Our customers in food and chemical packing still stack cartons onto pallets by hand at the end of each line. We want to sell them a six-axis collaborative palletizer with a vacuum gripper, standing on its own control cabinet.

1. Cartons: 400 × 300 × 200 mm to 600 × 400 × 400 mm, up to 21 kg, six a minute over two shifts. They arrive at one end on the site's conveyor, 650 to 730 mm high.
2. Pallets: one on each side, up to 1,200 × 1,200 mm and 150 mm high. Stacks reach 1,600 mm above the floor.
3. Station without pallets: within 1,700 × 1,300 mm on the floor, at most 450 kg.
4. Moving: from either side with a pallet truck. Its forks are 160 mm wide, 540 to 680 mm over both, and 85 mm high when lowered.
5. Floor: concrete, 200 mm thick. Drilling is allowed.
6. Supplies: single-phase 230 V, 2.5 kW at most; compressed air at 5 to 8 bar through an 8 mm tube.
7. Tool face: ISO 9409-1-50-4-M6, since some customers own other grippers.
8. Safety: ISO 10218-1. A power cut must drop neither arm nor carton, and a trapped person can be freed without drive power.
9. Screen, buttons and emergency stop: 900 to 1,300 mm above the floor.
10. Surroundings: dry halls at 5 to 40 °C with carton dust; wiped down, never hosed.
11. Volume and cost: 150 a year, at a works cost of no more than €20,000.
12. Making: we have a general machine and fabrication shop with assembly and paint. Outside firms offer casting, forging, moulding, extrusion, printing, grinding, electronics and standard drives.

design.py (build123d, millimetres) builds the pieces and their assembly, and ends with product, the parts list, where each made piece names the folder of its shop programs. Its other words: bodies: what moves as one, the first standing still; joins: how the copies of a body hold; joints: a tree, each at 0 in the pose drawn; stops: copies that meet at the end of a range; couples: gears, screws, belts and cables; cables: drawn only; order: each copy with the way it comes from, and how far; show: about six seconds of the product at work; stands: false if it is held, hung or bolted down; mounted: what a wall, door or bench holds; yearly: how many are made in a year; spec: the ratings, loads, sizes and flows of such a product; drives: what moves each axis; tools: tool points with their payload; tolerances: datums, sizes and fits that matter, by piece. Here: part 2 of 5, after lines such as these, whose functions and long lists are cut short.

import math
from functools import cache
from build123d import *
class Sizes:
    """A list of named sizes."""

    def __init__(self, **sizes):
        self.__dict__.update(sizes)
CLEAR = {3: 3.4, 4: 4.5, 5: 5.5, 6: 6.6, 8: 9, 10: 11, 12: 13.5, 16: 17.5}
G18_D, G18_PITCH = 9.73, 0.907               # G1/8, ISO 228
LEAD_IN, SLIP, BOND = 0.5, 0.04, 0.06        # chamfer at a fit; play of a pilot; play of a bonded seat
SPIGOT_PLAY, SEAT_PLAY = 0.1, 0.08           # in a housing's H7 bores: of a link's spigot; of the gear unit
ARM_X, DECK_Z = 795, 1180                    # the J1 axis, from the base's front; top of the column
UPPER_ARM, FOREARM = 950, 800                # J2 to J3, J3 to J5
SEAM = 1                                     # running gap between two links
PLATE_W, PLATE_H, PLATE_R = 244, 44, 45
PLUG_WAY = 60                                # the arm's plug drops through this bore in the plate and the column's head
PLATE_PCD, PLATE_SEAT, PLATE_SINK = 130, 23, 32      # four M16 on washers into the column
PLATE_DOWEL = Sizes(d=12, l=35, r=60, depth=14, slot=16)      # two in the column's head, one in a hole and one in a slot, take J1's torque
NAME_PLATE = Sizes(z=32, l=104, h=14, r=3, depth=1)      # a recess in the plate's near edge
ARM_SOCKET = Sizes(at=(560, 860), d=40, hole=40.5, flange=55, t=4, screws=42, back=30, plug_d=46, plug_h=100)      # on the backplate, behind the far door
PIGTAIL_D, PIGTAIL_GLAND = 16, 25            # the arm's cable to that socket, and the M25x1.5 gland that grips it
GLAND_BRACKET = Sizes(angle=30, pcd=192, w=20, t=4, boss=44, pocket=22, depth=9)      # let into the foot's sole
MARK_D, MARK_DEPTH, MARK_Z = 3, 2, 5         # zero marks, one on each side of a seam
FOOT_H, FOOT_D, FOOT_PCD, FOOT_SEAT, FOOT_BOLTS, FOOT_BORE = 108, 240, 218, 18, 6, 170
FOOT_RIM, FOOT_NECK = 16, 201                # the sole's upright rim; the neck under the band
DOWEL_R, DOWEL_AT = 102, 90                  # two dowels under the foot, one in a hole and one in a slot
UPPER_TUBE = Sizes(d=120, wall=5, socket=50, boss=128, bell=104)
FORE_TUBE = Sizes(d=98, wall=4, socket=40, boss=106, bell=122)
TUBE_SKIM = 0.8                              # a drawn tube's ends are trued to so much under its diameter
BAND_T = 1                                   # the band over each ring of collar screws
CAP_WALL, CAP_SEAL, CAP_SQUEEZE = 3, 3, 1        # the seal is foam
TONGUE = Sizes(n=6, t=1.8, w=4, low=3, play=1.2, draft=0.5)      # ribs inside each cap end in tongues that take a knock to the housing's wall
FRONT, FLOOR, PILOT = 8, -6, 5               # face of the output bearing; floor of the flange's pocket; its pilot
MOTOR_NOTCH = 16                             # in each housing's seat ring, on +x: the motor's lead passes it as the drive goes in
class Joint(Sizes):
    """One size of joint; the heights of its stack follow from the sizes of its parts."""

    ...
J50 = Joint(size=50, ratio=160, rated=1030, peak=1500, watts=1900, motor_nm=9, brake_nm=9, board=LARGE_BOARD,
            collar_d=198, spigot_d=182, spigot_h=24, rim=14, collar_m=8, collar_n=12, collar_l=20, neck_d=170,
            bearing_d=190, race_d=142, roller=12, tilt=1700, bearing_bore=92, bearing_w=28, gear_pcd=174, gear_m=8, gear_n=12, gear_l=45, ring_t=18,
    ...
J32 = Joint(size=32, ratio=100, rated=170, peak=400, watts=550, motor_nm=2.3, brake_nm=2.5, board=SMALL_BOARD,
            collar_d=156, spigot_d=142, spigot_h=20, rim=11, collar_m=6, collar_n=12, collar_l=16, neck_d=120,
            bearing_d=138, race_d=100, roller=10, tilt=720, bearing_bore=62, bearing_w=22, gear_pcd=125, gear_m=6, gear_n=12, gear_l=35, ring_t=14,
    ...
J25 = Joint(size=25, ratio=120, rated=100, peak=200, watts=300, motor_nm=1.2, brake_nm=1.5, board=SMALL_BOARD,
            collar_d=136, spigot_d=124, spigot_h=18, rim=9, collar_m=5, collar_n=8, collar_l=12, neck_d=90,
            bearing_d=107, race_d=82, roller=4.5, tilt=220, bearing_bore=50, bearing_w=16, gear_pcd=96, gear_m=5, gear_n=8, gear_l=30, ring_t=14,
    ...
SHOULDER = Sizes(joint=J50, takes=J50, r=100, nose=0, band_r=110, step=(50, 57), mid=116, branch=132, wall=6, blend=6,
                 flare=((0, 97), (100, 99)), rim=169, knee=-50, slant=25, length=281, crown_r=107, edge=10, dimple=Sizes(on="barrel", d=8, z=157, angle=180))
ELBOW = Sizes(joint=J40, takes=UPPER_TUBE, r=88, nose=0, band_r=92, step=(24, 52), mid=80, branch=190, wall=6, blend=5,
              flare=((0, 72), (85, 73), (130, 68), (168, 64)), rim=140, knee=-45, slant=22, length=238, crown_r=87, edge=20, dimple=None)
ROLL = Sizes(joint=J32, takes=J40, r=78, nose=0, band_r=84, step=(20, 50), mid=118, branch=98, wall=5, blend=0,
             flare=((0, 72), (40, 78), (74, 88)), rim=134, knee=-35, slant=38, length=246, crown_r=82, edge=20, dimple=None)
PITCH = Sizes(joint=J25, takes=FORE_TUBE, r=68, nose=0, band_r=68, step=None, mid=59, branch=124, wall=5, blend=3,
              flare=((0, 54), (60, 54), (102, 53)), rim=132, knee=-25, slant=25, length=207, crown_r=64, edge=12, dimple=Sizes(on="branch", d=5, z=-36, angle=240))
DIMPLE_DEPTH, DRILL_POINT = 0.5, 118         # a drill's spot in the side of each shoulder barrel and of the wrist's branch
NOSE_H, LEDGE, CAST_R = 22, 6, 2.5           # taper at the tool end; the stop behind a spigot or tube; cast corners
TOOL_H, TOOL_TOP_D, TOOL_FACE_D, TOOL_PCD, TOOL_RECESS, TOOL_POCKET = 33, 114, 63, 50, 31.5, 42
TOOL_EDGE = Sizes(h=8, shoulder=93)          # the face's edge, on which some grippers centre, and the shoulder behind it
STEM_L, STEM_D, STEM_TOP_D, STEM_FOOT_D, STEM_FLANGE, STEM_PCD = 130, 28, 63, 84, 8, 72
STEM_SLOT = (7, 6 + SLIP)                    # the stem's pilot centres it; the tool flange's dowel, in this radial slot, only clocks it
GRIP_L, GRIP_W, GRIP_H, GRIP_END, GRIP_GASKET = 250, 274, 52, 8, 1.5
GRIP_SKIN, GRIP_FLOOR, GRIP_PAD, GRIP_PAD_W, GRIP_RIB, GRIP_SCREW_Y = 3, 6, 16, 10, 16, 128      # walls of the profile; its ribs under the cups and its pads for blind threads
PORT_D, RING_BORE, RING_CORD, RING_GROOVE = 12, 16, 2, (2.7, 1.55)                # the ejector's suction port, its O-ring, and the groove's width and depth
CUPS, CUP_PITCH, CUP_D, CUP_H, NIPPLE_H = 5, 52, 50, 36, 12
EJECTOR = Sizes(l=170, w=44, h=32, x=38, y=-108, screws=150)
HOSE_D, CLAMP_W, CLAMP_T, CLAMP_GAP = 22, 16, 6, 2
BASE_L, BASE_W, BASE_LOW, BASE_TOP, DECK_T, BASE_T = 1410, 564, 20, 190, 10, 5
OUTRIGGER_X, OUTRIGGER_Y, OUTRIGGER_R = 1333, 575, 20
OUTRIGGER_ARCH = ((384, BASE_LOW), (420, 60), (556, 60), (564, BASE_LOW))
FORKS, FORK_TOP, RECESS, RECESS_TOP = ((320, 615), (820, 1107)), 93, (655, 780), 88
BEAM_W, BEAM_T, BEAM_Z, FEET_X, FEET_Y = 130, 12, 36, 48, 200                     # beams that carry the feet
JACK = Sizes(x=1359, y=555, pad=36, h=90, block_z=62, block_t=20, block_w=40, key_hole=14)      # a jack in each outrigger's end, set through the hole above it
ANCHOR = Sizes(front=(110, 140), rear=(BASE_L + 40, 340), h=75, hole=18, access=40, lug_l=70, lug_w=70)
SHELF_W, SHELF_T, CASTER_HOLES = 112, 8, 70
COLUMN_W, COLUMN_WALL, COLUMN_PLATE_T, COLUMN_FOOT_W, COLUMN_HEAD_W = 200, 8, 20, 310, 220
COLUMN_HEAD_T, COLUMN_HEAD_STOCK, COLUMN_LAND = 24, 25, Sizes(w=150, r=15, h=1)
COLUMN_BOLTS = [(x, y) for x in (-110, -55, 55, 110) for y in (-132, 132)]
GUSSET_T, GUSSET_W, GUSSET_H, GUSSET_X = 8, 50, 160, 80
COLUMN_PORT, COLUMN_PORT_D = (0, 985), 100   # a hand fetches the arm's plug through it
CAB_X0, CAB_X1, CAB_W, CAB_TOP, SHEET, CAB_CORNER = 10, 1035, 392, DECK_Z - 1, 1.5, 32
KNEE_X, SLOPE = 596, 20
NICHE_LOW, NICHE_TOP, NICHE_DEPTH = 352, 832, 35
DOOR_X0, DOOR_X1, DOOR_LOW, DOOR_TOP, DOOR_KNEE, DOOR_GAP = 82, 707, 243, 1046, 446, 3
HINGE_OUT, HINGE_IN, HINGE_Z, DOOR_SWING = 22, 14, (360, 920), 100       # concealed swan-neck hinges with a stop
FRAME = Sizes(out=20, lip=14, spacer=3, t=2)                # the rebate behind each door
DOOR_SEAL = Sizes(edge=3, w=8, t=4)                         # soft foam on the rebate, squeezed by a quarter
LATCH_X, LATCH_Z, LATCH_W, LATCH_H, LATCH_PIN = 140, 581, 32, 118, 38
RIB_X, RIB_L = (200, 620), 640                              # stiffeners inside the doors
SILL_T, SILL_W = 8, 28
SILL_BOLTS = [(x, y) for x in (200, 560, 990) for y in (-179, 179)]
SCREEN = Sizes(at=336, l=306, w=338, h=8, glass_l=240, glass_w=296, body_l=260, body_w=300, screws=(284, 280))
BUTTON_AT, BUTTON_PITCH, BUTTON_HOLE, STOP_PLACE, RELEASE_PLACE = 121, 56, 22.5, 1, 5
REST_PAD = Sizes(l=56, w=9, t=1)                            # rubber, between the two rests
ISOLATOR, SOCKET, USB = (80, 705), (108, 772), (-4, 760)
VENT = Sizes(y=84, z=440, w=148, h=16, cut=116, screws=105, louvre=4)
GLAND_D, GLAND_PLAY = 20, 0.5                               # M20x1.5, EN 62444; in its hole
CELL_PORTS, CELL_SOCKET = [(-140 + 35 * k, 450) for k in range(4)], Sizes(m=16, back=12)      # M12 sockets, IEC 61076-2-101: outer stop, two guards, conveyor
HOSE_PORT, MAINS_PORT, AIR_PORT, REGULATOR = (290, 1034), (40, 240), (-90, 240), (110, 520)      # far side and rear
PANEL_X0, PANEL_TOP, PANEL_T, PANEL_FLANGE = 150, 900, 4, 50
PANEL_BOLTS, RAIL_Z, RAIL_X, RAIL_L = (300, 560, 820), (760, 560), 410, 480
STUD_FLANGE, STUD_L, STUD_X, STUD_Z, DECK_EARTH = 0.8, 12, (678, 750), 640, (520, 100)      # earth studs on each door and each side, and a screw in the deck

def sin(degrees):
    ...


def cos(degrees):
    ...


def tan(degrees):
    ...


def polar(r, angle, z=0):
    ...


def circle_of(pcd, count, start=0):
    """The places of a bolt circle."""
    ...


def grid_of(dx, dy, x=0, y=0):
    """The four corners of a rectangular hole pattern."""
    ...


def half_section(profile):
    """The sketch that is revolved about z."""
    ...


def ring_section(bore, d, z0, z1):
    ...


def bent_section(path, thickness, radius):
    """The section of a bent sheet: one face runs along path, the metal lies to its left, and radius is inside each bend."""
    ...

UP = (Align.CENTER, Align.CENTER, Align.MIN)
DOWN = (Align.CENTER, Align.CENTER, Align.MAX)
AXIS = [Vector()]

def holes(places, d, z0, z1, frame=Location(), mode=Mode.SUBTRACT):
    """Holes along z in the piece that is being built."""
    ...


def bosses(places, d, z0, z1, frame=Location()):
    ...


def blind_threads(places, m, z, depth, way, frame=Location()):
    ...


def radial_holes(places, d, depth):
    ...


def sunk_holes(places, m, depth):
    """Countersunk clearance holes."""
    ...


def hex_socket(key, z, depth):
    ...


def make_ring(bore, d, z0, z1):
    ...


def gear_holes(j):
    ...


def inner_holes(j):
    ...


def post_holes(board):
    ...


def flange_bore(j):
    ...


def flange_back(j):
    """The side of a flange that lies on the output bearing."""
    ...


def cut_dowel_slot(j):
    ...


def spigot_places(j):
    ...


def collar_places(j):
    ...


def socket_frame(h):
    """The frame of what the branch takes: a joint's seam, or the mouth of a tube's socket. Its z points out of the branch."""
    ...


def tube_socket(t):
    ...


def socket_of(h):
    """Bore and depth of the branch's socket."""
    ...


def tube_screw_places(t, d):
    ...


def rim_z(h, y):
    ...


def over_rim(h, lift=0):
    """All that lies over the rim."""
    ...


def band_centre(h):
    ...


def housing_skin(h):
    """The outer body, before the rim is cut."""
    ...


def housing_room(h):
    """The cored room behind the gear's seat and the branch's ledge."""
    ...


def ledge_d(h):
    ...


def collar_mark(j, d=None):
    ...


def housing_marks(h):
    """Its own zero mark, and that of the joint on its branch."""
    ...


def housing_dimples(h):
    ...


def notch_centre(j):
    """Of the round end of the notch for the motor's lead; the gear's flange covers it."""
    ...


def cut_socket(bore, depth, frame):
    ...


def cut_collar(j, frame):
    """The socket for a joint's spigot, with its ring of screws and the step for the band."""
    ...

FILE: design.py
@cache
def make_housing(h):
    j, frame, (bore, depth) = h.joint, socket_frame(h), socket_of(h)
    mouth, ring = j.bearing_d / 2, j.spline_d / 2 + 1.5
    with BuildPart() as housing:
        add(housing_skin(h))
        add(over_rim(h), mode=Mode.SUBTRACT)
        add(housing_room(h), mode=Mode.SUBTRACT)
        revolve(half_section([(0, 0), (mouth + LEAD_IN, 0), (mouth, LEAD_IN), (mouth, j.z_seat), (ring, j.z_seat), (ring, j.z_ring + 1), (0, j.z_ring + 1)]), Axis.Z, mode=Mode.SUBTRACT)
        holes(gear_holes(j), j.gear_m, j.z_seat, j.z_ring + 0.5)
        with BuildSketch(Plane.XY.offset(j.z_seat)):
            SlotCenterPoint((notch_centre(j) / 2, 0), (notch_centre(j), 0), MOTOR_NOTCH)
        extrude(amount=j.ring_t + 1, mode=Mode.SUBTRACT)
        holes(AXIS, ledge_d(h), -depth - LEDGE - SEAM * isinstance(h.takes, Joint) - 0.5, 0, frame)
        if isinstance(h.takes, Joint):
            cut_collar(h.takes, frame)
        else:
            cut_socket(bore, depth, frame)
            sunk_holes([frame * p for p in tube_screw_places(h.takes, h.takes.boss)], 4, 5)
        radial_holes(housing_marks(h), MARK_D, MARK_DEPTH)
        for place in housing_dimples(h):
            radial_holes([place], h.dimple.d, DIMPLE_DEPTH)
            with Locations(place * Pos(0, 0, -DIMPLE_DEPTH) * Rot(180, 0, 0)):
                Cone(h.dimple.d / 2, 0, h.dimple.d / 2 / tan(DRILL_POINT / 2), align=UP, mode=Mode.SUBTRACT)
    return housing.part


def cap_body(h, inset=0, low=0):
    with BuildPart() as body:
        slope = (h.band_r - h.crown_r) / (h.length - h.rim)
        with Locations(Pos(band_centre(h)) * Pos(0, 0, h.rim - low) * Rot(0, 0, -90)):
            Cone(h.band_r - inset + slope * low, h.crown_r - inset + slope * inset, h.length - h.rim - inset + low, align=UP)
        fillet(body.edges().sort_by(Axis.Z)[-1], h.edge - inset)
    return body.part


def cap_room(h, low=1):
    """The inside of a cap, with the three bosses that stand on the posts."""
    j = h.joint
    with BuildPart() as room:
        add(cap_body(h, CAP_WALL, low))
        with Locations(*[p + Vector(0, 0, j.z_cap) for p in post_holes(j.board)]):
            Cone(5.8, 6.1, h.length - j.z_cap, align=UP, mode=Mode.SUBTRACT)
    return room.part


def tongue_tips(h):
    """The first lies lowest, away from the branch; x points outward."""
    angles = [270 + k * 360 / TONGUE.n for k in range(TONGUE.n)]
    places = [band_centre(h) + polar(h.band_r - h.wall - TONGUE.play - TONGUE.w / 2, angle) for angle in angles]
    return [Pos(p.X, p.Y, rim_z(h, p.Y) - TONGUE.low) * Rot(0, 0, angle) for p, angle in zip(places, angles)]


@cache
def cap_ribs(h):
    back, low = h.wall + TONGUE.play, h.rim - TONGUE.low - 1
    wall = Pos(band_centre(h)) * make_ring(2 * (h.band_r - back), 2 * h.band_r + 10, low, h.length) - over_rim(h, CAP_SEAL - CAP_SQUEEZE)
    with BuildPart() as ribs:
        for tip in tongue_tips(h):
            with BuildSketch(Plane(tip)):
                with Locations((back / 2, 0)):
                    Rectangle(TONGUE.w + back, TONGUE.t)
            extrude(amount=h.length - tip.position.Z, taper=-TONGUE.draft)
        add(cap_body(h, CAP_WALL / 2, h.rim - low), mode=Mode.INTERSECT)
        add(wall, mode=Mode.SUBTRACT)
    return ribs.part


def cap_screw_pockets(h):
    z = h.joint.z_cap
    pocket = Solid.revolve(half_section([(0, z), (CLEAR[3] / 2, z), (CLEAR[3] / 2, z + 3), (3.3, z + 3), (3.5, h.length + 0.5), (0, h.length + 0.5)]), 360, Axis.Z)
    return [Pos(p) * pocket for p in post_holes(h.joint.board)]


@cache
def make_cap(h):
    with BuildPart() as cap:
        add(cap_body(h))
        add(over_rim(h, CAP_SEAL - CAP_SQUEEZE), mode=Mode.INTERSECT)
        add(cap_room(h), mode=Mode.SUBTRACT)
        add(cap_ribs(h))
        add(cap_screw_pockets(h), mode=Mode.SUBTRACT)
    return cap.part


@cache
def make_cap_seal(h):
    with BuildPart() as seal:
        with Locations(Pos(band_centre(h)) * Rot(0, 0, -90)):
            add(make_ring(2 * (h.band_r - h.wall) + 0.6, 2 * h.band_r - 0.8, h.rim - 1, h.length))
        add(over_rim(h), mode=Mode.INTERSECT)
        add(over_rim(h, CAP_SEAL), mode=Mode.SUBTRACT)
    return seal.part


# ================================================================ Foot and links
def plate_bolts():
    return circle_of(PLATE_PCD, 4, 45)


def foot_bolts():
    return circle_of(FOOT_PCD, FOOT_BOLTS)


def foot_dowels():
    return circle_of(2 * DOWEL_R, 2, DOWEL_AT)


def plate_dowels():
    return circle_of(2 * PLATE_DOWEL.r, 2)


def socket_screws():
    return grid_of(ARM_SOCKET.screws, ARM_SOCKET.screws)


def make_mounting_plate():
    with BuildPart() as plate:
        with BuildSketch():
            RectangleRounded(PLATE_W, PLATE_W, PLATE_R)
        extrude(amount=PLATE_H)
        chamfer(plate.edges().group_by(Axis.Z)[-1], 2)
        holes(AXIS, PLUG_WAY, 0, PLATE_H)
        holes(plate_bolts(), CLEAR[16], 0, PLATE_H)
        holes(plate_bolts(), PLATE_SINK, PLATE_SEAT, PLATE_H)
        holes(plate_dowels()[:1], PLATE_DOWEL.d + 0.02, 0, PLATE_DOWEL.depth)
        with BuildSketch():
            with Locations(plate_dowels()[1]):
                SlotOverall(PLATE_DOWEL.slot, PLATE_DOWEL.d + SLIP)
        extrude(amount=PLATE_DOWEL.depth, mode=Mode.SUBTRACT)
        with BuildSketch(Plane.XZ.offset(PLATE_W / 2)):
            with Locations((0, NAME_PLATE.z)):
                RectangleRounded(NAME_PLATE.l, NAME_PLATE.h, NAME_PLATE.r)
        extrude(amount=-NAME_PLATE.depth, mode=Mode.SUBTRACT)
        blind_threads(foot_bolts(), 10, PLATE_H, 24, -1)
        holes(foot_dowels(), 8, PLATE_H - 12, PLATE_H)
    return plate.part


def make_arm_socket():
    """The cabinet's end of the harness; z = 0 on the backplate."""
    s = ARM_SOCKET
    with BuildPart() as socket:
        with BuildSketch():
            RectangleRounded(s.flange, s.flange, 5)
        extrude(amount=s.t)
        bosses(AXIS, s.d, -s.back, 24)
        holes(socket_screws(), CLEAR[4], 0, s.t)
    return socket.part


def make_arm_plug():
    """Straight, with a coupling nut."""
    s = ARM_SOCKET
    with BuildPart() as plug:
        revolve(half_section([(0, 24), (s.d / 2, 24), (s.d / 2, 10), (s.plug_d / 2, 10, 1), (s.plug_d / 2, 45, 1), (s.d / 2, 45), (s.d / 2, s.plug_h, 5), (0, s.plug_h)]), Axis.Z)
    return plug.part


def gland_bracket_holes():
    return circle_of(GLAND_BRACKET.pcd, 2, GLAND_BRACKET.angle)


def make_gland_bracket():
    """It spans the foot's bore, and takes the pull and twist of the arm's cable."""
    g = GLAND_BRACKET
    with BuildPart() as bracket:
        with BuildSketch() as outline:
            SlotCenterToCenter(g.pcd, g.w)
            Circle(g.boss / 2)
            fillet(outline.vertices().filter_by(lambda v: abs(v.X) < g.boss / 2 - 1), g.w / 2)
        extrude(amount=g.t)
        holes(AXIS, PIGTAIL_GLAND + GLAND_PLAY, 0, g.t)
        holes(circle_of(g.pcd, 2), CLEAR[4], 0, g.t)
    return bracket.part


FOOT_COLLAR = Pos(0, 0, FOOT_H + SEAM)
FOOT_MARK = FOOT_COLLAR * collar_mark(J50, FOOT_NECK)


def foot_skin():
    r, neck, top, z_neck = FOOT_D / 2, FOOT_NECK / 2, J50.collar_d / 2 - BAND_T, FOOT_H - J50.band_w - SEAM
    with BuildPart() as skin:
        with BuildSketch(Plane.XZ):
            with BuildLine():
                Spline((r, FOOT_RIM), (neck + 9.5, 26), (neck + 3.5, 46), (neck, z_neck), tangents=((-1, 0.6), (-0.05, 1)))
                Polyline((neck, z_neck), (top, z_neck), (top, FOOT_H), (0, FOOT_H), (0, 0), (r, 0), (r, FOOT_RIM))
            make_face()
        revolve(axis=Axis.Z)
    return skin.part


def foot_room():
    """The corners of the cored room, from the sole to the ledge under the spigot."""
    ledge, z = J50.spigot_d / 2 - 6, FOOT_H - J50.spigot_h
    return [(FOOT_BORE / 2, FOOT_RIM), (93, FOOT_RIM + 10), (93, z - 14), (ledge, z - LEDGE)]


def make_foot():
    with BuildPart() as foot:
        add(foot_skin())
        revolve(half_section([(0, 0), (FOOT_BORE / 2, 0), *foot_room(), (foot_room()[-1][0], FOOT_H), (0, FOOT_H)]), Axis.Z, mode=Mode.SUBTRACT)
        cut_collar(J50, FOOT_COLLAR)
        radial_holes([FOOT_MARK], MARK_D, MARK_DEPTH)
        holes(foot_bolts(), CLEAR[10], 0, FOOT_SEAT)
        holes(foot_bolts(), 18, FOOT_SEAT, FOOT_H)
        holes(foot_dowels()[:1], 8.02, 0, 9)
        with BuildSketch():
            with Locations(Pos(foot_dowels()[1]) * Rot(0, 0, DOWEL_AT)):
                SlotOverall(11, 8.04)
        extrude(amount=9, mode=Mode.SUBTRACT)
        with BuildSketch():
            SlotCenterToCenter(GLAND_BRACKET.pcd, GLAND_BRACKET.pocket, rotation=GLAND_BRACKET.angle)
        extrude(amount=GLAND_BRACKET.depth, mode=Mode.SUBTRACT)
        blind_threads(gland_bracket_holes(), 4, GLAND_BRACKET.depth, 10, 1)
    return foot.part


def upper_bell_outline():
    """In the frame of the shoulder's socket: outside (a third number is the radius of an arc that ends there) and inside, each from the spigot to the tube."""
    j, t = J50, UPPER_TUBE
    z0, r, socket = -SEAM - j.spigot_h, (j.spigot_d - SPIGOT_PLAY) / 2, tube_socket(t) / 2
    outside = [(r - 1, z0), (r, z0 + 1), (r, -0.5), (j.collar_d / 2 - 1, -0.5), (j.collar_d / 2 - 1, 3), (t.boss / 2, t.bell - 20, 135), (t.boss / 2, t.bell)]
    inside = [(j.spigot_d / 2 - j.rim, z0), (j.spigot_d / 2 - j.rim, 10), (socket - 5, t.bell - t.socket - 5), (socket - 5, t.bell - t.socket), (socket, t.bell - t.socket), (socket, t.bell - 1), (socket + 1, t.bell)]
    return outside, inside


def fore_bell_outline():
    """In the frame of J4: outside and inside, each from the tube to the collar."""
    j, t = J32, FORE_TUBE
    z0, z_ledge, socket, band = -t.bell, -SEAM - j.spigot_h, tube_socket(t) / 2, j.collar_d / 2 - BAND_T
    outside = [(t.boss / 2, z0), (t.boss / 2, z0 + 20), (j.collar_d / 2, z_ledge - 4, 220), (j.collar_d / 2, -SEAM - j.band_w), (band, -SEAM - j.band_w), (band, -SEAM)]
    inside = [(socket + 1, z0), (socket, z0 + 1), (socket, z0 + t.socket), (socket - 4, z0 + t.socket), (socket - 4, z0 + t.socket + 5), (j.spigot_d / 2 - 4, z_ledge - 6), (j.spigot_d / 2 - 4, z_ledge),
              (j.spigot_d / 2, z_ledge), (j.spigot_d / 2, -SEAM - LEAD_IN), (j.spigot_d / 2 + LEAD_IN, -SEAM)]
    return outside, inside


def bell_section(outside, inside):
    with BuildSketch() as sketch:
        with BuildLine():
            for a, b in zip(outside, outside[1:]):
                RadiusArc(a[:2], b[:2], b[2]) if len(b) > 2 else Line(a[:2], b)
            Polyline(outside[-1], *inside[::-1], outside[0])
        make_face()
    return Plane.XZ * sketch.sketch.face()


UPPER_BELL_MOUTH = Pos(0, 0, UPPER_TUBE.bell)
FORE_BELL_MOUTH = Pos(0, 0, -FORE_TUBE.bell) * Rot(180, 0, 0)
UPPER_TUBE.length = UPPER_ARM - SHOULDER.branch - SEAM - UPPER_TUBE.bell - ELBOW.branch + 2 * UPPER_TUBE.socket
FORE_TUBE.length = FOREARM - ROLL.mid - FORE_TUBE.bell - PITCH.branch + 2 * FORE_TUBE.socket
TUBE_SHORT = 0.5                             # a sawn end stays clear of its socket's floor


def make_upper_bell():
    with BuildPart() as bell:
        revolve(bell_section(*upper_bell_outline()), Axis.Z)
        radial_holes(spigot_places(J50), J50.collar_m, J50.rim + 1)
        sunk_holes([UPPER_BELL_MOUTH * p for p in tube_screw_places(UPPER_TUBE, UPPER_TUBE.boss)], 4, 5)
    return bell.part


def make_fore_bell():
    with BuildPart() as bell:
        revolve(bell_section(*fore_bell_outline()), Axis.Z)
        sunk_holes(collar_places(J32), J32.collar_m, 8)
        radial_holes([collar_mark(J32)], MARK_D, MARK_DEPTH)
        sunk_holes([FORE_BELL_MOUTH * p for p in tube_screw_places(FORE_TUBE, FORE_TUBE.boss)], 4, 5)
    return bell.part


def tube_mouths(t):
    """Along a tube that starts at z = 0: the mouths of its two sockets, with z pointing out of each."""
    return Pos(0, 0, t.socket), Pos(0, 0, t.length - t.socket) * Rot(180, 0, 0)


def tube_seats(t):
    """From and to, for each trued end."""
    return (TUBE_SHORT, t.socket + TUBE_SHORT), (t.length - t.socket - TUBE_SHORT, t.length - TUBE_SHORT)


def make_link_tube(t):
    with BuildPart() as tube:
        revolve(ring_section(t.d - 2 * t.wall, t.d, TUBE_SHORT, t.length - TUBE_SHORT), Axis.Z)
        for z0, z1 in tube_seats(t):
            revolve(ring_section(t.d - TUBE_SKIM, t.d + 1, z0, z1), Axis.Z, mode=Mode.SUBTRACT)
        radial_holes([mouth * p for mouth in tube_mouths(t) for p in tube_screw_places(t, t.d)], 4, t.wall + 1)
    return tube.part


# ================================================================ Ring clamps: z along the link, the hose's eye toward +y
def eye_y(t):
    return t.boss / 2 + CLAMP_T + HOSE_D / 2 + 1


def clamp_screw_x(t):
    return t.boss / 2 + CLAMP_T + 4.5


STRAP_EAR_T, STRAP_HOLE = 8, 3.4             # for a thread-forming screw of 4
EAR_T, POST_D, POST_H, INSERT_D, INSERT_L = 6, 54, 38, 10, 13
KNOB_D, KNOB_H, KNOB_STUD = 38, 41, 30
KNOB_LIFT = KNOB_STUD + HOSE_D / 2 - POST_H      # left under the knob when its stud meets the hose


def make_clamp_half(t, eye=False, post=False):
    r = t.boss / 2
    with BuildPart() as clamp:
        with BuildSketch():
            Circle(r + CLAMP_T)
            with Locations((0, CLAMP_GAP / 2)):
                Rectangle(2 * clamp_screw_x(t) + 10, EAR_T if eye else STRAP_EAR_T, align=(Align.CENTER, Align.MIN))
            if eye:
                with Locations((0, eye_y(t) - 4)):
                    SlotOverall(HOSE_D + 20, HOSE_D + 12, rotation=90)
            Circle(r, mode=Mode.SUBTRACT)
            with Locations((0, CLAMP_GAP / 2)):
                Rectangle(4 * r, 2 * r, align=(Align.CENTER, Align.MAX), mode=Mode.SUBTRACT)
        extrude(amount=CLAMP_W / 2, both=True)
        upright = Plane((0, eye_y(t), 0), x_dir=(1, 0, 0), z_dir=(0, 1, 0)).location
        if post:
            with Locations(upright):
                add(Solid.revolve(half_section([(0, -14), (POST_D / 2 - 10, -14), (POST_D / 2, -4), (POST_D / 2, POST_H, 3), (0, POST_H)]), 360, Axis.Z))
            holes(AXIS, CLEAR[8], 0, POST_H, upright)
            holes(AXIS, INSERT_D - 0.1, POST_H - INSERT_L, POST_H, upright)
        if eye:
            holes([(0, eye_y(t))], HOSE_D + 1, -POST_D, POST_D)
        holes([(side * clamp_screw_x(t), 0) for side in (-1, 1)], CLEAR[4] if eye else STRAP_HOLE, -20, 20, Rot(90, 0, 0))
    return clamp.part


def make_hose_knob():
    """Knurled knob with an M8 stud, which pinches the hose in the post."""
    with BuildPart() as knob:
        revolve(half_section([(0, -KNOB_STUD), (4, -KNOB_STUD, 1), (4, 0), (KNOB_D / 2, 0, 1), (KNOB_D / 2, KNOB_H, 3), (0, KNOB_H)]), Axis.Z)
    return knob.part

# ================================================================ Tool flange and gripper, in the frame of J6's output
def tool_hub_profile():
    return [(flange_bore(J25) / 2, FRONT - 2), (TOOL_POCKET / 2, FRONT - 2), (TOOL_POCKET / 2, -SEAM - 2, LEAD_IN), (J25.neck_d / 2, -SEAM - 2), *flange_back(J25)]


def make_tool_hub():
    with BuildPart() as hub:
        revolve(half_section(tool_hub_profile()), Axis.Z)
        holes(inner_holes(J25), CLEAR[5], -SEAM - 2, FRONT)
        cut_dowel_slot(J25)
    return hub.part


TOOL_SCREW_Z = -20


def tool_flange_profile():
    pilot = (TOOL_POCKET - SLIP) / 2
    return [(0, 6 - TOOL_H), (TOOL_RECESS / 2, 6 - TOOL_H), (TOOL_RECESS / 2, -TOOL_H, LEAD_IN), (TOOL_FACE_D / 2, -TOOL_H, LEAD_IN), (TOOL_FACE_D / 2, TOOL_EDGE.h - TOOL_H), (TOOL_EDGE.shoulder / 2, TOOL_EDGE.h - TOOL_H), (TOOL_TOP_D / 2, -7), (TOOL_TOP_D / 2, -SEAM - 2),
            (pilot, -SEAM - 2), (pilot, -0.5, LEAD_IN), (0, -0.5)]


def tool_bolts():
    return circle_of(TOOL_PCD, 4, 45)


TOOL_PIN = [polar(TOOL_PCD / 2, 90)]


def make_tool_flange():
    with BuildPart() as flange:
        revolve(half_section(tool_flange_profile()), Axis.Z)
        holes(inner_holes(J25), CLEAR[5], -TOOL_H, 0)
        holes(inner_holes(J25), 9.5, -TOOL_H, TOOL_SCREW_Z)
        blind_threads(tool_bolts(), 6, -TOOL_H, 14, 1)
        holes(TOOL_PIN, 6, -TOOL_H, 8 - TOOL_H)
    return flange.part


def stem_profile():
    """z = 0 on the tool flange's face."""
    pilot, top, foot, r = (TOOL_RECESS - SLIP) / 2, STEM_TOP_D / 2, STEM_FOOT_D / 2, STEM_D / 2
    return [(0, -STEM_L), (foot, -STEM_L), (foot, STEM_FLANGE - STEM_L), (r, STEM_FLANGE - STEM_L, 2), (r, -STEM_FLANGE, 2), (top, -STEM_FLANGE), (top, 0), (pilot, 0), (pilot, 4, LEAD_IN), (0, 4)]


def stem_bolts():
    return circle_of(STEM_PCD, 4, 45)


def make_gripper_stem():
    with BuildPart() as stem:
        revolve(half_section(stem_profile()), Axis.Z)
        holes(tool_bolts(), CLEAR[6], -STEM_FLANGE, 0)
        with BuildSketch():
            with Locations(*TOOL_PIN):
                SlotOverall(*STEM_SLOT, rotation=90)
        extrude(amount=-STEM_FLANGE, mode=Mode.SUBTRACT)
        holes(stem_bolts(), CLEAR[5], -STEM_L, STEM_FLANGE - STEM_L)
    return stem.part


GRIP_WEB_Y = round(STEM_PCD / 2 * sin(45), 1)      # the webs stand under the stem's screws


def end_screws():
    """In the profile's section (y, z), z = 0 on its top."""
    return [(side * y, -GRIP_H / 2 - 4) for side in (-1, 1) for y in (GRIP_WEB_Y, GRIP_SCREW_Y)]


def cup_places():
    return [Vector((a - CUPS // 2) * CUP_PITCH, (b - CUPS // 2) * CUP_PITCH) for a in range(CUPS) for b in range(CUPS)]


def ejector_screws():
    return [Vector(EJECTOR.x + side * EJECTOR.screws / 2, EJECTOR.y) for side in (-1, 1)]


def gripper_section():
    half = GRIP_W / 2
    with BuildSketch() as section:
        with Locations((0, -GRIP_H / 2)):
            RectangleRounded(GRIP_W, GRIP_H, 3)
        with Locations((0, -GRIP_SKIN)):
            Rectangle(GRIP_W - 2 * GRIP_SKIN, GRIP_H - 2 * GRIP_SKIN, align=(Align.CENTER, Align.MAX), mode=Mode.SUBTRACT)
        with Locations((0, GRIP_FLOOR / 2 - GRIP_H)):
            with GridLocations(CUP_PITCH, 0, CUPS, 1):
                Rectangle(GRIP_RIB, GRIP_FLOOR)
        with Locations(*[(side * GRIP_WEB_Y, -GRIP_H / 2) for side in (-1, 1)]):
            Rectangle(GRIP_SKIN, GRIP_H - 2)
        with Locations(*[(y, -GRIP_PAD / 2) for y in (-GRIP_WEB_Y, GRIP_WEB_Y, EJECTOR.y)]):
            Rectangle(GRIP_PAD_W, GRIP_PAD)
        with Locations(*end_screws()):
            Circle(4.5)
        with Locations(*[(side * (half - 5), end_screws()[0][1]) for side in (-1, 1)]):
            Rectangle(8, 4)
        with Locations(*[(side * (half - 4), -9) for side in (-1, 1)]):
            Rectangle(8, 12)
        with Locations(*[(side * half, -9) for side in (-1, 1)]):
            Rectangle(10, 5, mode=Mode.SUBTRACT)
    return section.sketch.face()


END_FACE = Plane.YZ.location


def make_gripper_body():
    with BuildPart() as body:
        extrude(Plane.YZ * gripper_section(), GRIP_L / 2, both=True)
        holes(cup_places(), G18_D, -GRIP_H, GRIP_FLOOR - GRIP_H)
        blind_threads(stem_bolts(), 5, 0, 10, -1)
        blind_threads(ejector_screws(), 4, 0, 9, -1)
        holes([(EJECTOR.x, EJECTOR.y)], PORT_D, -GRIP_PAD, 0)
        for side in (-1, 1):
            blind_threads(end_screws(), 4, side * GRIP_L / 2, 14, -side, END_FACE)
    return body.part


# Pockets (y, z, length) in the gripper's ends: the first joins the profile's three chambers, the others save weight
END_POCKETS, POCKET_W, POCKET_DEPTH = ((0, -14, 252), (-77, -37, 86), (0, -37, 34), (77, -37, 86)), 18, 5


def end_outline():
    with BuildSketch() as outline:
        with Locations((0, -GRIP_H / 2)):
            RectangleRounded(GRIP_W, GRIP_H, 3)
    return outline.sketch


def end_pockets():
    with BuildSketch() as pockets:
        for y, z, length in END_POCKETS:
            with Locations((y, z)):
                SlotOverall(length, POCKET_W)
    return pockets.sketch


def make_gripper_end():
    with BuildPart() as end:
        extrude(end_outline(), GRIP_END)
        extrude(end_pockets(), POCKET_DEPTH, mode=Mode.SUBTRACT)
        holes(end_screws(), CLEAR[4], 0, GRIP_END)
        holes(end_screws(), 8, GRIP_END - 4.5, GRIP_END)
    return end.part


def make_gripper_gasket():
    with BuildPart() as gasket:
        extrude(end_outline(), GRIP_GASKET)
        extrude(end_pockets(), GRIP_GASKET, mode=Mode.SUBTRACT)
        holes(end_screws(), CLEAR[4], 0, GRIP_GASKET)
    return gasket.part


def make_cup_nipple():
    """G1/8, with a barb for the cup; z = 0 under the gripper. Its check valve and sealing ring aren't drawn"""
    with BuildPart() as nipple:
        with BuildSketch():
            RegularPolygon(8.5, 6, major_radius=False)
        extrude(amount=-NIPPLE_H)
        bosses(AXIS, G18_D, 0, GRIP_FLOOR)
        barb = -NIPPLE_H - 8.4
        revolve(half_section([(0, -NIPPLE_H), (6, -NIPPLE_H), (6, barb), (7.3, barb), (5.5, barb - 3), (0, barb - 3)]), Axis.Z)
        holes(AXIS, 5, barb - 3, GRIP_FLOOR)
    return nipple.part


def make_suction_cup():
    """Two and a half folds."""
    r, waist, fold = CUP_D / 2, CUP_D / 2 - 9, (CUP_H - 6) / 5
    outside = [(11, 0), (12, -4), (r - 1, -6 - 0.6 * fold), (r - 1, -6 - fold), (waist, -6 - 1.8 * fold), (r - 1, -6 - 2.6 * fold), (r - 1, -6 - 3 * fold), (waist, -6 - 3.8 * fold), (r, 1 - CUP_H), (r, -CUP_H)]
    inside = [(r - 3, -CUP_H), (waist - 3, -6 - 3.8 * fold), (r - 5, -6 - 2.8 * fold), (waist - 3, -6 - 1.8 * fold), (r - 6, -6 - 0.9 * fold), (5.8, -8), (5.8, 0)]
    with BuildPart() as cup:
        revolve(half_section(outside + inside), Axis.Z)
    return cup.part


def make_port_ring():
    with BuildPart() as ring:
        Torus((RING_BORE + RING_CORD) / 2, RING_CORD / 2)
    return ring.part


def make_ejector():
    e = EJECTOR
    with BuildPart() as ejector:
        with BuildSketch(Plane.YZ):
            with Locations((0, e.h / 2)):
                RectangleRounded(e.w, e.h, 3)
            with Locations(*[(side * e.w / 2, e.h / 2 + 3) for side in (-1, 1)]):
                Rectangle(4, 4, mode=Mode.SUBTRACT)
        extrude(amount=e.l / 2, both=True)
        holes([(side * e.screws / 2, 0) for side in (-1, 1)], CLEAR[4], 0, e.h)
        holes([(side * e.screws / 2, 0) for side in (-1, 1)], 8, e.h - 4, e.h)
        holes(AXIS, PORT_D, 0, 12)
        add(make_ring(RING_BORE, RING_BORE + 2 * RING_GROOVE[0], 0, RING_GROOVE[1]), mode=Mode.SUBTRACT)
        with Locations((35, 0, e.h)):
            Box(30, 30, 30, align=UP)
        holes([(0, e.h + 15)], HOSE_D + 0.4, 35, 50, END_FACE)
    return ejector.part


# ================================================================ Base and column
def sided(path, side):
    """A sheet's path on the near side (-1), or its mirror image on the far side (1)."""
    return path if side < 0 else [(x, -y) for x, y in path[::-1]]


def base_side_sheet(side):
    return Sizes(plane=Plane.XY, t=BASE_T, r=OUTRIGGER_R, path=sided([(0, -BASE_W / 2), (OUTRIGGER_X, -BASE_W / 2), (OUTRIGGER_X, -OUTRIGGER_Y)], side))


def sheet_face(sheet, at=0):
    return sheet.plane.offset(at) * bent_section(sheet.path, sheet.t, sheet.r)


WALL_H, WALL_W = BASE_TOP - DECK_T - BASE_LOW, BASE_W - 2 * BASE_T
WALLS_X = [FORKS[0][0] - BASE_T, FORKS[0][1], RECESS[0] - BASE_T, RECESS[1], FORKS[1][0] - BASE_T, FORKS[1][1]]
JACKS = [(JACK.x, side * JACK.y) for side in (-1, 1)]
FRONT_ANCHORS, REAR_ANCHORS = ([(x, side * y) for side in (-1, 1)] for x, y in (ANCHOR.front, ANCHOR.rear))
BRACKET_X, BRACKET_L, BRACKET_LEG = 230, 100, 45
BRACKET_DECK = [(BRACKET_X + side * 30, -PANEL_T / 2 - 28) for side in (-1, 1)]
BRACKET_PANEL = [(BRACKET_X + side * 30, BASE_TOP + 28) for side in (-1, 1)]


def make_base_deck():
    with BuildPart() as deck:
        with BuildSketch(Plane.XY.offset(BASE_TOP - DECK_T)) as outline:
            Rectangle(BASE_L, BASE_W, align=(Align.MIN, Align.CENTER))
            with Locations((OUTRIGGER_X, 0)):
                Rectangle(BASE_L - OUTRIGGER_X, 2 * OUTRIGGER_Y, align=(Align.MIN, Align.CENTER))
            fillet([v for v in outline.vertices() if abs(v.X - OUTRIGGER_X) < 1 and abs(v.Y) < BASE_W / 2 + 1], OUTRIGGER_R)
        extrude(amount=DECK_T)
        holes([(ARM_X + x, y) for x, y in COLUMN_BOLTS], CLEAR[16], 0, BASE_TOP)
        holes(SILL_BOLTS, 10, 0, BASE_TOP)
        holes(BRACKET_DECK, 8, 0, BASE_TOP)
        holes([DECK_EARTH], 6, 0, BASE_TOP)
        holes(JACKS, JACK.key_hole, 0, BASE_TOP)
        holes(FRONT_ANCHORS, ANCHOR.access, 0, BASE_TOP)
    return deck.part


def outrigger_arch(side):
    with BuildSketch(Plane.YZ) as arch:
        Polygon(*[(side * y, z) for y, z in OUTRIGGER_ARCH], align=None)
    return arch.sketch


def make_base_side(side):
    with BuildPart() as plate:
        extrude(sheet_face(base_side_sheet(side), BASE_LOW), WALL_H, dir=(0, 0, 1))
        for (x0, x1), top in [*[(fork, FORK_TOP) for fork in FORKS], (RECESS, RECESS_TOP)]:
            with Locations(((x0 + x1) / 2, 0, 0)):
                Box(x1 - x0, 2 * BASE_W, top, align=UP, mode=Mode.SUBTRACT)
        extrude(outrigger_arch(side), BASE_L, dir=(1, 0, 0), mode=Mode.SUBTRACT)
    return plate.part


def wall_outline(width):
    with BuildSketch(Plane.YZ) as outline:
        with Locations((0, BASE_LOW)):
            Rectangle(width, WALL_H, align=(Align.CENTER, Align.MIN))
    return outline.sketch


def spanner_notches():
    with BuildSketch(Plane.YZ) as notches:
        with Locations(*[(side * FEET_Y, BASE_LOW) for side in (-1, 1)]):
            RectangleRounded(110, 2 * (BEAM_Z - BASE_LOW), 8)
    return notches.sketch


def make_base_front():
    with BuildPart() as plate:
        extrude(wall_outline(WALL_W), BASE_T)
        extrude(spanner_notches(), BASE_T, mode=Mode.SUBTRACT)
    return plate.part


def make_base_rear():
    with BuildPart() as plate:
        extrude(wall_outline(2 * OUTRIGGER_Y), BASE_T)
        extrude(spanner_notches(), BASE_T, mode=Mode.SUBTRACT)
        for side in (-1, 1):
            extrude(outrigger_arch(side), BASE_T, dir=(1, 0, 0), mode=Mode.SUBTRACT)
        with Locations(*[(0, y, BEAM_Z) for x, y in REAR_ANCHORS]):      # slots for the anchor lugs
            Box(3 * BASE_T, ANCHOR.lug_w + 1, BEAM_T + 0.5, align=UP, mode=Mode.SUBTRACT)
    return plate.part


def make_cross_wall():
    with BuildPart() as plate:
        extrude(wall_outline(WALL_W), BASE_T)
        holes([(y, 135) for y in (-60, 60)], 40, 0, BASE_T, Plane.YZ.location)      # drain and cable ways
    return plate.part


def make_outrigger_end():
    with BuildPart() as plate:
        Box(BASE_L - OUTRIGGER_X - 2 * BASE_T, BASE_T, WALL_H, align=UP)
    return plate.part


JACK_BLOCK_Y = OUTRIGGER_Y - BASE_T - JACK.block_w / 2
JACK_OFFSET = (JACK.x - (OUTRIGGER_X + BASE_L) / 2, JACK.y - JACK_BLOCK_Y)


def make_jack_block():
    with BuildPart() as block:
        Box(BASE_L - OUTRIGGER_X - 2 * BASE_T, JACK.block_w, JACK.block_t, align=UP)
        holes([JACK_OFFSET], 16, 0, JACK.block_t)
    return block.part


def make_jack():
    with BuildPart() as jack:
        revolve(half_section([(0, 0), (JACK.pad / 2, 0), (JACK.pad / 2, 5), (8, 12), (8, JACK.h, 1), (0, JACK.h)]), Axis.Z)
        hex_socket(8, JACK.h, 10)
    return jack.part


FOOT_OFFSET = FEET_X - BASE_T - BEAM_W / 2


def make_foot_beam():
    with BuildPart() as beam:
        Box(BEAM_W, WALL_W, BEAM_T, align=UP)
        holes([(FOOT_OFFSET, side * FEET_Y) for side in (-1, 1)], 16, 0, BEAM_T)
        holes([(x - BASE_T - BEAM_W / 2, y) for x, y in FRONT_ANCHORS], ANCHOR.hole, 0, BEAM_T)
    return beam.part


def make_anchor_lug():
    """x = 0 on the base's rear wall; it runs on through that wall to the outrigger's front wall."""
    inside = BASE_L - OUTRIGGER_X - BASE_T
    with BuildPart() as lug:
        with BuildSketch() as outline:
            with Locations((-inside, 0)):
                Rectangle(inside + ANCHOR.lug_l, ANCHOR.lug_w, align=(Align.MIN, Align.CENTER))
            fillet(outline.vertices().group_by(Axis.X)[-1], 20)
        extrude(amount=BEAM_T)
        holes([(ANCHOR.rear[0] - BASE_L, 0)], ANCHOR.hole, 0, BEAM_T)
    return lug.part


def make_floor_anchor():
    """Its 125 mm in the concrete aren't drawn"""
    with BuildPart() as anchor:
        revolve(half_section([(0, 0), (8, 0), (8, ANCHOR.h, 1), (0, ANCHOR.h)]), Axis.Z)
    return anchor.part


def make_deck_plug():
    r = ANCHOR.access / 2
    with BuildPart() as plug:
        revolve(half_section([(0, 2), (r + 3, 2), (r + 3, 0), (r + 0.2, 0), (r + 0.2, -8, 1), (r - 3, -8), (r - 3, 0), (0, 0)]), Axis.Z)
    return plug.part


CASTER_OFFSET = -6


def make_caster_shelf():
    with BuildPart() as shelf:
        Box(RECESS[1] - RECESS[0], SHELF_W, SHELF_T, align=UP)
        holes(grid_of(CASTER_HOLES, CASTER_HOLES, 0, CASTER_OFFSET), 8, 0, SHELF_T)
    return shelf.part


def make_levelling_foot():
    with BuildPart() as foot:
        revolve(half_section([(0, 0), (40, 0), (40, 6), (16, 14), (8, 14), (8, 80, 1), (0, 80)]), Axis.Z)
    return foot.part


def make_caster():
    """Levelling caster, standing on its pad; z = 0 on top of its plate."""
    with BuildPart() as caster:
        with BuildSketch():
            RectangleRounded(90, 90, 8)
        extrude(amount=-5)
        holes(grid_of(CASTER_HOLES, CASTER_HOLES), CLEAR[8], -5, 0)
        bosses(AXIS, 64, -16, 0)
        with Locations(Rot(0, 0, 10)):
            with Locations((0, 0, -16)):
                Box(92, 38, 34, align=DOWN)
            with Locations((26, 0, 29 - RECESS_TOP)):
                Cylinder(25, 26, rotation=(90, 0, 0))
            with Locations((-26, 0, -RECESS_TOP)):
                Cylinder(24, 14, align=UP)
                Cylinder(10, 40, align=UP)
    return caster.part


COLUMN_LOW, COLUMN_HIGH = BASE_TOP + COLUMN_PLATE_T, DECK_Z - COLUMN_HEAD_T
COLUMN_FRONT = Plane((-COLUMN_W / 2, 0, 0), x_dir=(0, 1, 0), z_dir=(1, 0, 0)).location
PANEL_BOLT_Y = 30


def make_column():
    with BuildPart() as column:
        with BuildSketch(Plane.XY.offset(COLUMN_LOW)):
            RectangleRounded(COLUMN_W, COLUMN_W, 2 * COLUMN_WALL)
            RectangleRounded(COLUMN_W - 2 * COLUMN_WALL, COLUMN_W - 2 * COLUMN_WALL, COLUMN_WALL, mode=Mode.SUBTRACT)
        extrude(amount=COLUMN_HIGH - COLUMN_LOW)
        holes([COLUMN_PORT], COLUMN_PORT_D, 0, COLUMN_WALL, COLUMN_FRONT)
        holes([(PANEL_BOLT_Y, z) for z in PANEL_BOLTS], 8, 0, COLUMN_WALL, COLUMN_FRONT)
    return column.part


def make_column_foot():
    with BuildPart() as plate:
        with BuildSketch():
            RectangleRounded(COLUMN_FOOT_W, COLUMN_FOOT_W, 15)
            Circle(70, mode=Mode.SUBTRACT)
        extrude(amount=COLUMN_PLATE_T)
        holes(COLUMN_BOLTS, CLEAR[16], 0, COLUMN_PLATE_T)
    return plate.part


def column_head_blank(thickness):
    with BuildPart() as plate:
        with BuildSketch():
            RectangleRounded(COLUMN_HEAD_W, COLUMN_HEAD_W, 24)
            Circle(PLUG_WAY / 2, mode=Mode.SUBTRACT)
        extrude(amount=thickness)
    return plate.part


def make_column_head():
    land = COLUMN_LAND
    with BuildPart() as plate:
        add(column_head_blank(COLUMN_HEAD_T - land.h))
        with BuildSketch(Plane.XY.offset(COLUMN_HEAD_T - land.h)):
            RectangleRounded(land.w, land.w, land.r)
            Circle(PLUG_WAY / 2, mode=Mode.SUBTRACT)
        extrude(amount=land.h)
        holes(plate_bolts(), 16, 0, COLUMN_HEAD_T)
        holes(plate_dowels(), PLATE_DOWEL.d, 0, COLUMN_HEAD_T)
    return plate.part


def make_gusset():
    with BuildPart() as gusset:
        with BuildSketch(Plane.YZ):
            Polygon((10, 0), (GUSSET_W, 0), (GUSSET_W, 12), (10, GUSSET_H), (0, GUSSET_H), (0, 10), align=None)
        extrude(amount=GUSSET_T / 2, both=True)
    return gusset.part


# ================================================================ Cabinet
def console_z(x):
    return CAB_TOP - max(0, KNEE_X - x) * tan(SLOPE)


CONSOLE = Plane((CAB_X0, 0, console_z(CAB_X0)), x_dir=(cos(SLOPE), 0, sin(SLOPE)), z_dir=(-sin(SLOPE), 0, cos(SLOPE))).location
NICHE_X, NICHE_Y, INSIDE_Y = CAB_X0 + NICHE_DEPTH, CAB_W / 2 - CAB_CORNER - 3, CAB_W / 2 - SHEET
NICHE = Plane((NICHE_X, 0, 0), x_dir=(0, 1, 0), z_dir=(1, 0, 0)).location       # (y, z), and inward
REAR = Plane((CAB_X1, 0, 0), x_dir=(0, 1, 0), z_dir=(1, 0, 0)).location         # (y, z), and outward
SIDE = Plane.XZ.location                                                        # (x, z), and toward the near side
TOP_X0 = CAB_X0 + SHEET
TOP_SHEET = Sizes(plane=Plane.XZ, t=SHEET, r=SHEET, path=[(CAB_X1 - SHEET, CAB_TOP), (KNEE_X, CAB_TOP), (TOP_X0, console_z(TOP_X0))])
BROW_SHEET = Sizes(plane=Plane.XZ, t=SHEET, r=SHEET, path=[(CAB_X0, console_z(TOP_X0)), (CAB_X0, NICHE_TOP), (NICHE_X + SHEET, NICHE_TOP)])
APRON_SHEET = Sizes(plane=Plane.XZ, t=SHEET, r=SHEET, path=[(NICHE_X + SHEET, NICHE_LOW), (CAB_X0, NICHE_LOW), (CAB_X0, BASE_TOP)])
NICHE_SHEET = Sizes(plane=Plane.XY, t=SHEET, r=SHEET, path=[(CAB_X0 + SHEET, NICHE_Y), (NICHE_X, NICHE_Y), (NICHE_X, -NICHE_Y), (CAB_X0 + SHEET, -NICHE_Y)])
RIB_SHEET = Sizes(plane=Plane.XY, t=SHEET, r=SHEET, path=[(-17, 14), (-17, 0), (17, 0), (17, 14)])
REST_SHEET = Sizes(plane=Plane.XZ, t=SHEET, r=SHEET, path=[(-20, 20), (-20, 0), (20, 0), (20, 36)])
PANEL_SHEET = Sizes(plane=Plane.XY, t=PANEL_T, r=PANEL_T, path=[(PANEL_X0, 40), (PANEL_X0, -PANEL_T / 2), (ARM_X - COLUMN_W / 2, -PANEL_T / 2), (ARM_X - COLUMN_W / 2, PANEL_FLANGE)])
BRACKET_SHEET = Sizes(plane=Plane.YZ, t=PANEL_T, r=PANEL_T, path=[(-BRACKET_LEG, 0), (0, 0), (0, BRACKET_LEG)])
BUTTONS = [Vector(BUTTON_AT, (k - 2.5) * BUTTON_PITCH) for k in range(6)]
ISOLATOR_SCREWS, ISOLATOR_BACK, LATCH_SCREWS = 50, 55, 52


def cabinet_side_sheet(side):
    return Sizes(plane=Plane.XY, t=SHEET, r=CAB_CORNER - SHEET, path=sided([(CAB_X0, -NICHE_Y), (CAB_X0, -CAB_W / 2), (CAB_X1, -CAB_W / 2)], side))


def door_outline(grow=0):
    with BuildSketch(Plane.XZ) as outline:
        knee = DOOR_KNEE - grow * tan(SLOPE / 2)
        Polygon((DOOR_X0 - grow, DOOR_LOW - grow), (DOOR_X1 + grow, DOOR_LOW - grow), (DOOR_X1 + grow, DOOR_TOP + grow), (knee, DOOR_TOP + grow),
                (DOOR_X0 - grow, DOOR_TOP + grow - (knee - DOOR_X0 + grow) * tan(SLOPE)), align=None)
        fillet(outline.vertices(), max(3, 3 + grow))
    return outline.sketch


def make_cabinet_side(side):
    with BuildPart() as panel:
        extrude(sheet_face(cabinet_side_sheet(side), BASE_TOP), CAB_TOP - BASE_TOP, dir=(0, 0, 1))
        with BuildSketch(Plane.XZ):
            Polygon((0, console_z(0)), (KNEE_X, CAB_TOP), (0, CAB_TOP), align=None)
        extrude(amount=CAB_W, both=True, mode=Mode.SUBTRACT)
        extrude(door_outline(DOOR_GAP), CAB_W, both=True, mode=Mode.SUBTRACT)
        if side > 0:
            holes([HOSE_PORT], 25.5, -CAB_W, 0, SIDE)
    return panel.part


def make_cabinet_top():
    half, corner, front = INSIDE_Y, CAB_CORNER + 0.5, (TOP_X0 - CAB_X0) / cos(SLOPE)
    with BuildPart() as top:
        extrude(sheet_face(TOP_SHEET), half, both=True)
        with BuildSketch(Plane(CONSOLE)):
            with Locations((front, 0)):
                Rectangle(2 * corner, CAB_W)
                RectangleRounded(4 * corner, 2 * half, corner, align=(Align.MIN, Align.CENTER), mode=Mode.SUBTRACT)
            with Locations((SCREEN.at, 0)):
                RectangleRounded(SCREEN.body_l + 2, SCREEN.body_w + 2, 3)
        extrude(amount=5, both=True, mode=Mode.SUBTRACT)
        holes(BUTTONS, BUTTON_HOLE, -5, 5, CONSOLE)
        holes(grid_of(*SCREEN.screws, SCREEN.at), CLEAR[4], -5, 5, CONSOLE)
        with BuildSketch(Plane.XY.offset(CAB_TOP)):
            with Locations((ARM_X, 0)):
                RectangleRounded(COLUMN_HEAD_W + 5, COLUMN_HEAD_W + 5, 26)
        extrude(amount=-5, mode=Mode.SUBTRACT)
    return top.part


def make_cabinet_brow():
    with BuildPart() as brow:
        extrude(sheet_face(BROW_SHEET), NICHE_Y, both=True)
    return brow.part


def make_cabinet_apron():
    with BuildPart() as apron:
        extrude(sheet_face(APRON_SHEET), NICHE_Y, both=True)
    return apron.part


def make_cabinet_niche():
    with BuildPart() as niche:
        extrude(sheet_face(NICHE_SHEET, NICHE_LOW), NICHE_TOP - NICHE_LOW, dir=(0, 0, 1))
        holes([ISOLATOR], 50, -1, 3, NICHE)
        holes([SOCKET, USB], BUTTON_HOLE, -1, 3, NICHE)
        holes([(VENT.y, VENT.z)], VENT.cut, -1, 3, NICHE)
        holes(grid_of(ISOLATOR_SCREWS, ISOLATOR_SCREWS, *ISOLATOR) + grid_of(VENT.screws, VENT.screws, VENT.y, VENT.z), CLEAR[4], -1, 3, NICHE)
    return niche.part


def make_cabinet_rear():
    with BuildPart() as rear:
        with BuildSketch(Plane(REAR)):
            with Locations((0, BASE_TOP)):
                Rectangle(2 * INSIDE_Y, CAB_TOP - BASE_TOP, align=(Align.CENTER, Align.MIN))
            with Locations((0, 1020)):      # air outlet
                with GridLocations(130, 14, 2, 10):
                    SlotOverall(110, 6, mode=Mode.SUBTRACT)
        extrude(amount=-SHEET)
        holes([MAINS_PORT, AIR_PORT], GLAND_D + GLAND_PLAY, -3, 1, REAR)
        holes(CELL_PORTS, CELL_SOCKET.m + GLAND_PLAY, -3, 1, REAR)
        holes(ear_holes("Air regulator"), CLEAR[4], -3, 1, REAR * Pos(*REGULATOR))
    return rear.part


def make_cabinet_sill():
    length, width = CAB_X1 - SHEET - TOP_X0, 2 * (INSIDE_Y)
    with BuildPart() as sill:
        with BuildSketch(Plane.XY.offset(BASE_TOP)) as outline:
            with Locations((TOP_X0 + length / 2, 0)):
                Rectangle(length, width)
                fillet(outline.vertices().group_by(Axis.X)[0], CAB_CORNER - SHEET)
                RectangleRounded(length - 2 * SILL_W, width - 2 * SILL_W, 10, mode=Mode.SUBTRACT)
        extrude(amount=SILL_T)
        holes(SILL_BOLTS, 8, BASE_TOP, BASE_TOP + SILL_T)
    return sill.part


def make_door():
    with BuildPart() as door:
        extrude(door_outline(), SHEET / 2, both=True)
        with BuildSketch(Plane.XZ):
            with Locations((LATCH_X, LATCH_Z)):
                RectangleRounded(25, 94, 2)
        extrude(amount=2, both=True, mode=Mode.SUBTRACT)
        holes([(LATCH_X, LATCH_Z + side * LATCH_SCREWS) for side in (-1, 1)], CLEAR[4], -2, 2, SIDE)
    return door.part


def make_door_rib():
    with BuildPart() as rib:
        extrude(sheet_face(RIB_SHEET), RIB_L / 2, both=True)
    return rib.part


def door_ring(outside, inside, thickness):
    """A flat ring between two outlines of the door."""
    with BuildPart() as ring:
        extrude(door_outline(outside), thickness / 2, both=True)
        extrude(door_outline(inside), thickness, both=True, mode=Mode.SUBTRACT)
    return ring.part


def make_door_frame():
    """Between the side and the door stop; it gives the seal its room."""
    return door_ring(FRAME.out, DOOR_GAP, FRAME.spacer)


def make_door_stop():
    return door_ring(FRAME.out, -FRAME.lip, FRAME.t)


def make_door_seal():
    return door_ring(-DOOR_SEAL.edge, -DOOR_SEAL.edge - DOOR_SEAL.w, DOOR_SEAL.t)


def make_pendant_rest():
    with BuildPart() as rest:
        extrude(sheet_face(REST_SHEET), 14, both=True)
        fillet(rest.edges().filter_by(Axis.X).filter_by_position(Axis.Z, 10, 40), 6)
    return rest.part


def make_pendant_pad():
    with BuildPart() as pad:
        with BuildSketch():
            SlotOverall(REST_PAD.l, REST_PAD.w)
        extrude(amount=REST_PAD.t)
    return pad.part


HINGE = Sizes(w=30, t=5, neck=41, pad=70, knuckle=5, pin=6, cheek=5)
FRAME_BACK = SHEET + FRAME.spacer + FRAME.t


def make_hinge_leaf():
    """On the door; y points into the cabinet. Its neck swings round the door stop, and its arm lands on the other half."""
    h, face = HINGE, SHEET - HINGE_IN
    with BuildPart() as leaf:
        with BuildSketch():
            Circle(h.neck + h.t)
            Circle(h.neck, mode=Mode.SUBTRACT)
            Polygon((0, 0), tuple(polar(h.pad, 180 - DOOR_SWING))[:2], (-h.pad, h.pad), (-h.pad, face), (-h.neck / 2, face), align=None, mode=Mode.INTERSECT)
            with Locations(Rot(0, 0, 180 - DOOR_SWING)):
                Rectangle(h.neck + h.t - 0.1, h.t, align=(Align.MIN, Align.CENTER))
            with Locations((-h.neck, face)):
                Rectangle(h.pad - h.neck, 4, align=(Align.MAX, Align.MIN))
            Circle(h.knuckle)
            Circle(h.pin / 2 + 0.04, mode=Mode.SUBTRACT)
        extrude(amount=h.w / 2, both=True)
    return leaf.part


def make_hinge_pin():
    """On the frame: a fork with the pin between its cheeks, and the stop for the leaf's arm."""
    h, face, back = HINGE, SHEET - HINGE_IN, FRAME_BACK - HINGE_IN
    edge, lip, half = FRAME.out - HINGE_OUT + 0.5, 1 - HINGE_OUT - FRAME.lip, h.w / 2 + 0.1
    with BuildPart() as fork:
        with BuildSketch():
            Polygon((lip, back), (edge, back), (edge, face), (9, face), (9, back + 2), (lip + 8, back + 2), (lip + 8, -h.t / 2), (lip, -h.t / 2), align=None)
        extrude(amount=half + h.cheek, both=True)
        with BuildSketch(Plane.XY.offset(half), Plane.XY.offset(-half - h.cheek)):
            Circle(h.knuckle + 1)
            Rectangle(2 * h.knuckle + 2, -back, align=(Align.CENTER, Align.MAX))
        extrude(amount=h.cheek)
        bosses(AXIS, h.pin, -half, half)
    return fork.part


def make_latch_body():
    """z = 0 on the door's outer face, z outward, y up."""
    with BuildPart() as body:
        with BuildSketch():
            RectangleRounded(LATCH_W, LATCH_H, 3)
        extrude(amount=6)
        Box(24, 93, 16, align=DOWN)
        holes([(0, LATCH_PIN)], 10.1, -16, 6)
        holes([(0, side * LATCH_SCREWS) for side in (-1, 1)], 4, 0, 5.5)
    return body.part


def make_latch_lever():
    with BuildPart() as lever:
        with BuildSketch(Plane.XY.offset(6.1)):
            with Locations((0, -LATCH_PIN)):
                RectangleRounded(22, 100, 4)
        extrude(amount=4)
        bosses(AXIS, 10, -16.1, 7)
        Box(7, 7, 20, align=DOWN)
        with Locations((0, -2 * LATCH_PIN, 8)):      # the key's slot
            Box(2, 9, 3, align=UP, mode=Mode.SUBTRACT)
    return lever.part


def make_latch_cam():
    """A ramp on each side of its tongue draws the door in by 2 against its seal."""
    reach, z_catch = LATCH_X - DOOR_X0 - 2, -FRAME_BACK
    with BuildPart() as cam:
        with BuildSketch(Plane.XZ):
            Polygon((9, -16.1), (-24, -16.1), (-36, z_catch), (-reach, z_catch), (-reach, z_catch - 3), (-37, z_catch - 3), (-25, -19.1), (9, -19.1), align=None)
        extrude(amount=9, both=True)
        with BuildSketch(Plane.YZ.offset(-38)):
            for side in (-1, 1):
                Polygon(*[(side * 3, z_catch), (side * 9, z_catch - 2), (side * 9, z_catch)][::side], align=None)
        extrude(amount=38 - reach, mode=Mode.SUBTRACT)
        Box(7, 7, 20, align=DOWN, mode=Mode.SUBTRACT)
    return cam.part


# ================================================================ Controls; z = 0 on the panel's face, z outward
def make_touchscreen():
    s = SCREEN
    with BuildPart() as screen:
        with BuildSketch():
            RectangleRounded(s.l, s.w, 5)
        extrude(amount=s.h)
        chamfer(screen.edges().group_by(Axis.Z)[-1], 1)
        Box(s.body_l, s.body_w, 40, align=DOWN)
        with Locations((0, 0, s.h)):
            Box(s.glass_l, s.glass_w, 2, align=DOWN, mode=Mode.SUBTRACT)
        holes(grid_of(*s.screws), 4, 0, s.h - 1)
    return screen.part


def make_screen_glass():
    with BuildPart() as glass:
        with Locations((0, 0, SCREEN.h - 2)):
            Box(SCREEN.glass_l, SCREEN.glass_w, 1.5, align=UP)
    return glass.part


BARREL_D, BARREL_L = 22, 36


def make_push_button():
    with BuildPart() as button:
        revolve(half_section([(0, -BARREL_L), (BARREL_D / 2, -BARREL_L), (BARREL_D / 2, 0), (14, 0), (14, 6, 2), (10, 6), (10, 5), (9.5, 5), (9.5, 7, 0.5), (0, 7)]), Axis.Z)
    return button.part


def make_key_switch():
    """Its key is taken out."""
    with BuildPart() as switch:
        add(make_push_button())
        with Locations((0, 0, 1)):
            Box(9, 2, 6, align=UP, mode=Mode.SUBTRACT)
    return switch.part


def make_stop_button():
    with BuildPart() as button:
        revolve(half_section([(0, -BARREL_L), (BARREL_D / 2, -BARREL_L), (BARREL_D / 2, 0), (14.5, 0), (14.5, 8), (10, 8), (10, 13), (18, 13), (18, 22), (14, 26), (0, 27)]), Axis.Z)
    return button.part

def make_panel_socket(width, height):
    with BuildPart() as socket:
        with BuildSketch():
            RectangleRounded(width, height, 3)
        extrude(amount=6)
        bosses(AXIS, BARREL_D, -BARREL_L, 0)
        with Locations((0, 0, 6)):
            Box(16, height / 3, 10, align=DOWN, mode=Mode.SUBTRACT)
    return socket.part


def make_cell_socket():
    with BuildPart() as socket:
        with BuildSketch():
            RegularPolygon(10, 6, major_radius=False)
        extrude(amount=4)
        bosses(AXIS, CELL_SOCKET.m, -CELL_SOCKET.back, 14)
        revolve(ring_section(8, 12, 6, 14), Axis.Z, mode=Mode.SUBTRACT)
    return socket.part


def make_gland(m, bore):
    r = m / 2
    with BuildPart() as gland:
        with BuildSketch():
            RegularPolygon(r + 2, 6, major_radius=False)
        extrude(amount=6)
        revolve(half_section([(0, -9), (r, -9), (r, 6), (r + 1.5, 6), (r + 1.5, 26, 3), (0, 26)]), Axis.Z)
        holes(AXIS, bore + 0.2, -9, 26)
    return gland.part


ELBOW_OUT, ELBOW_L = 19, 40
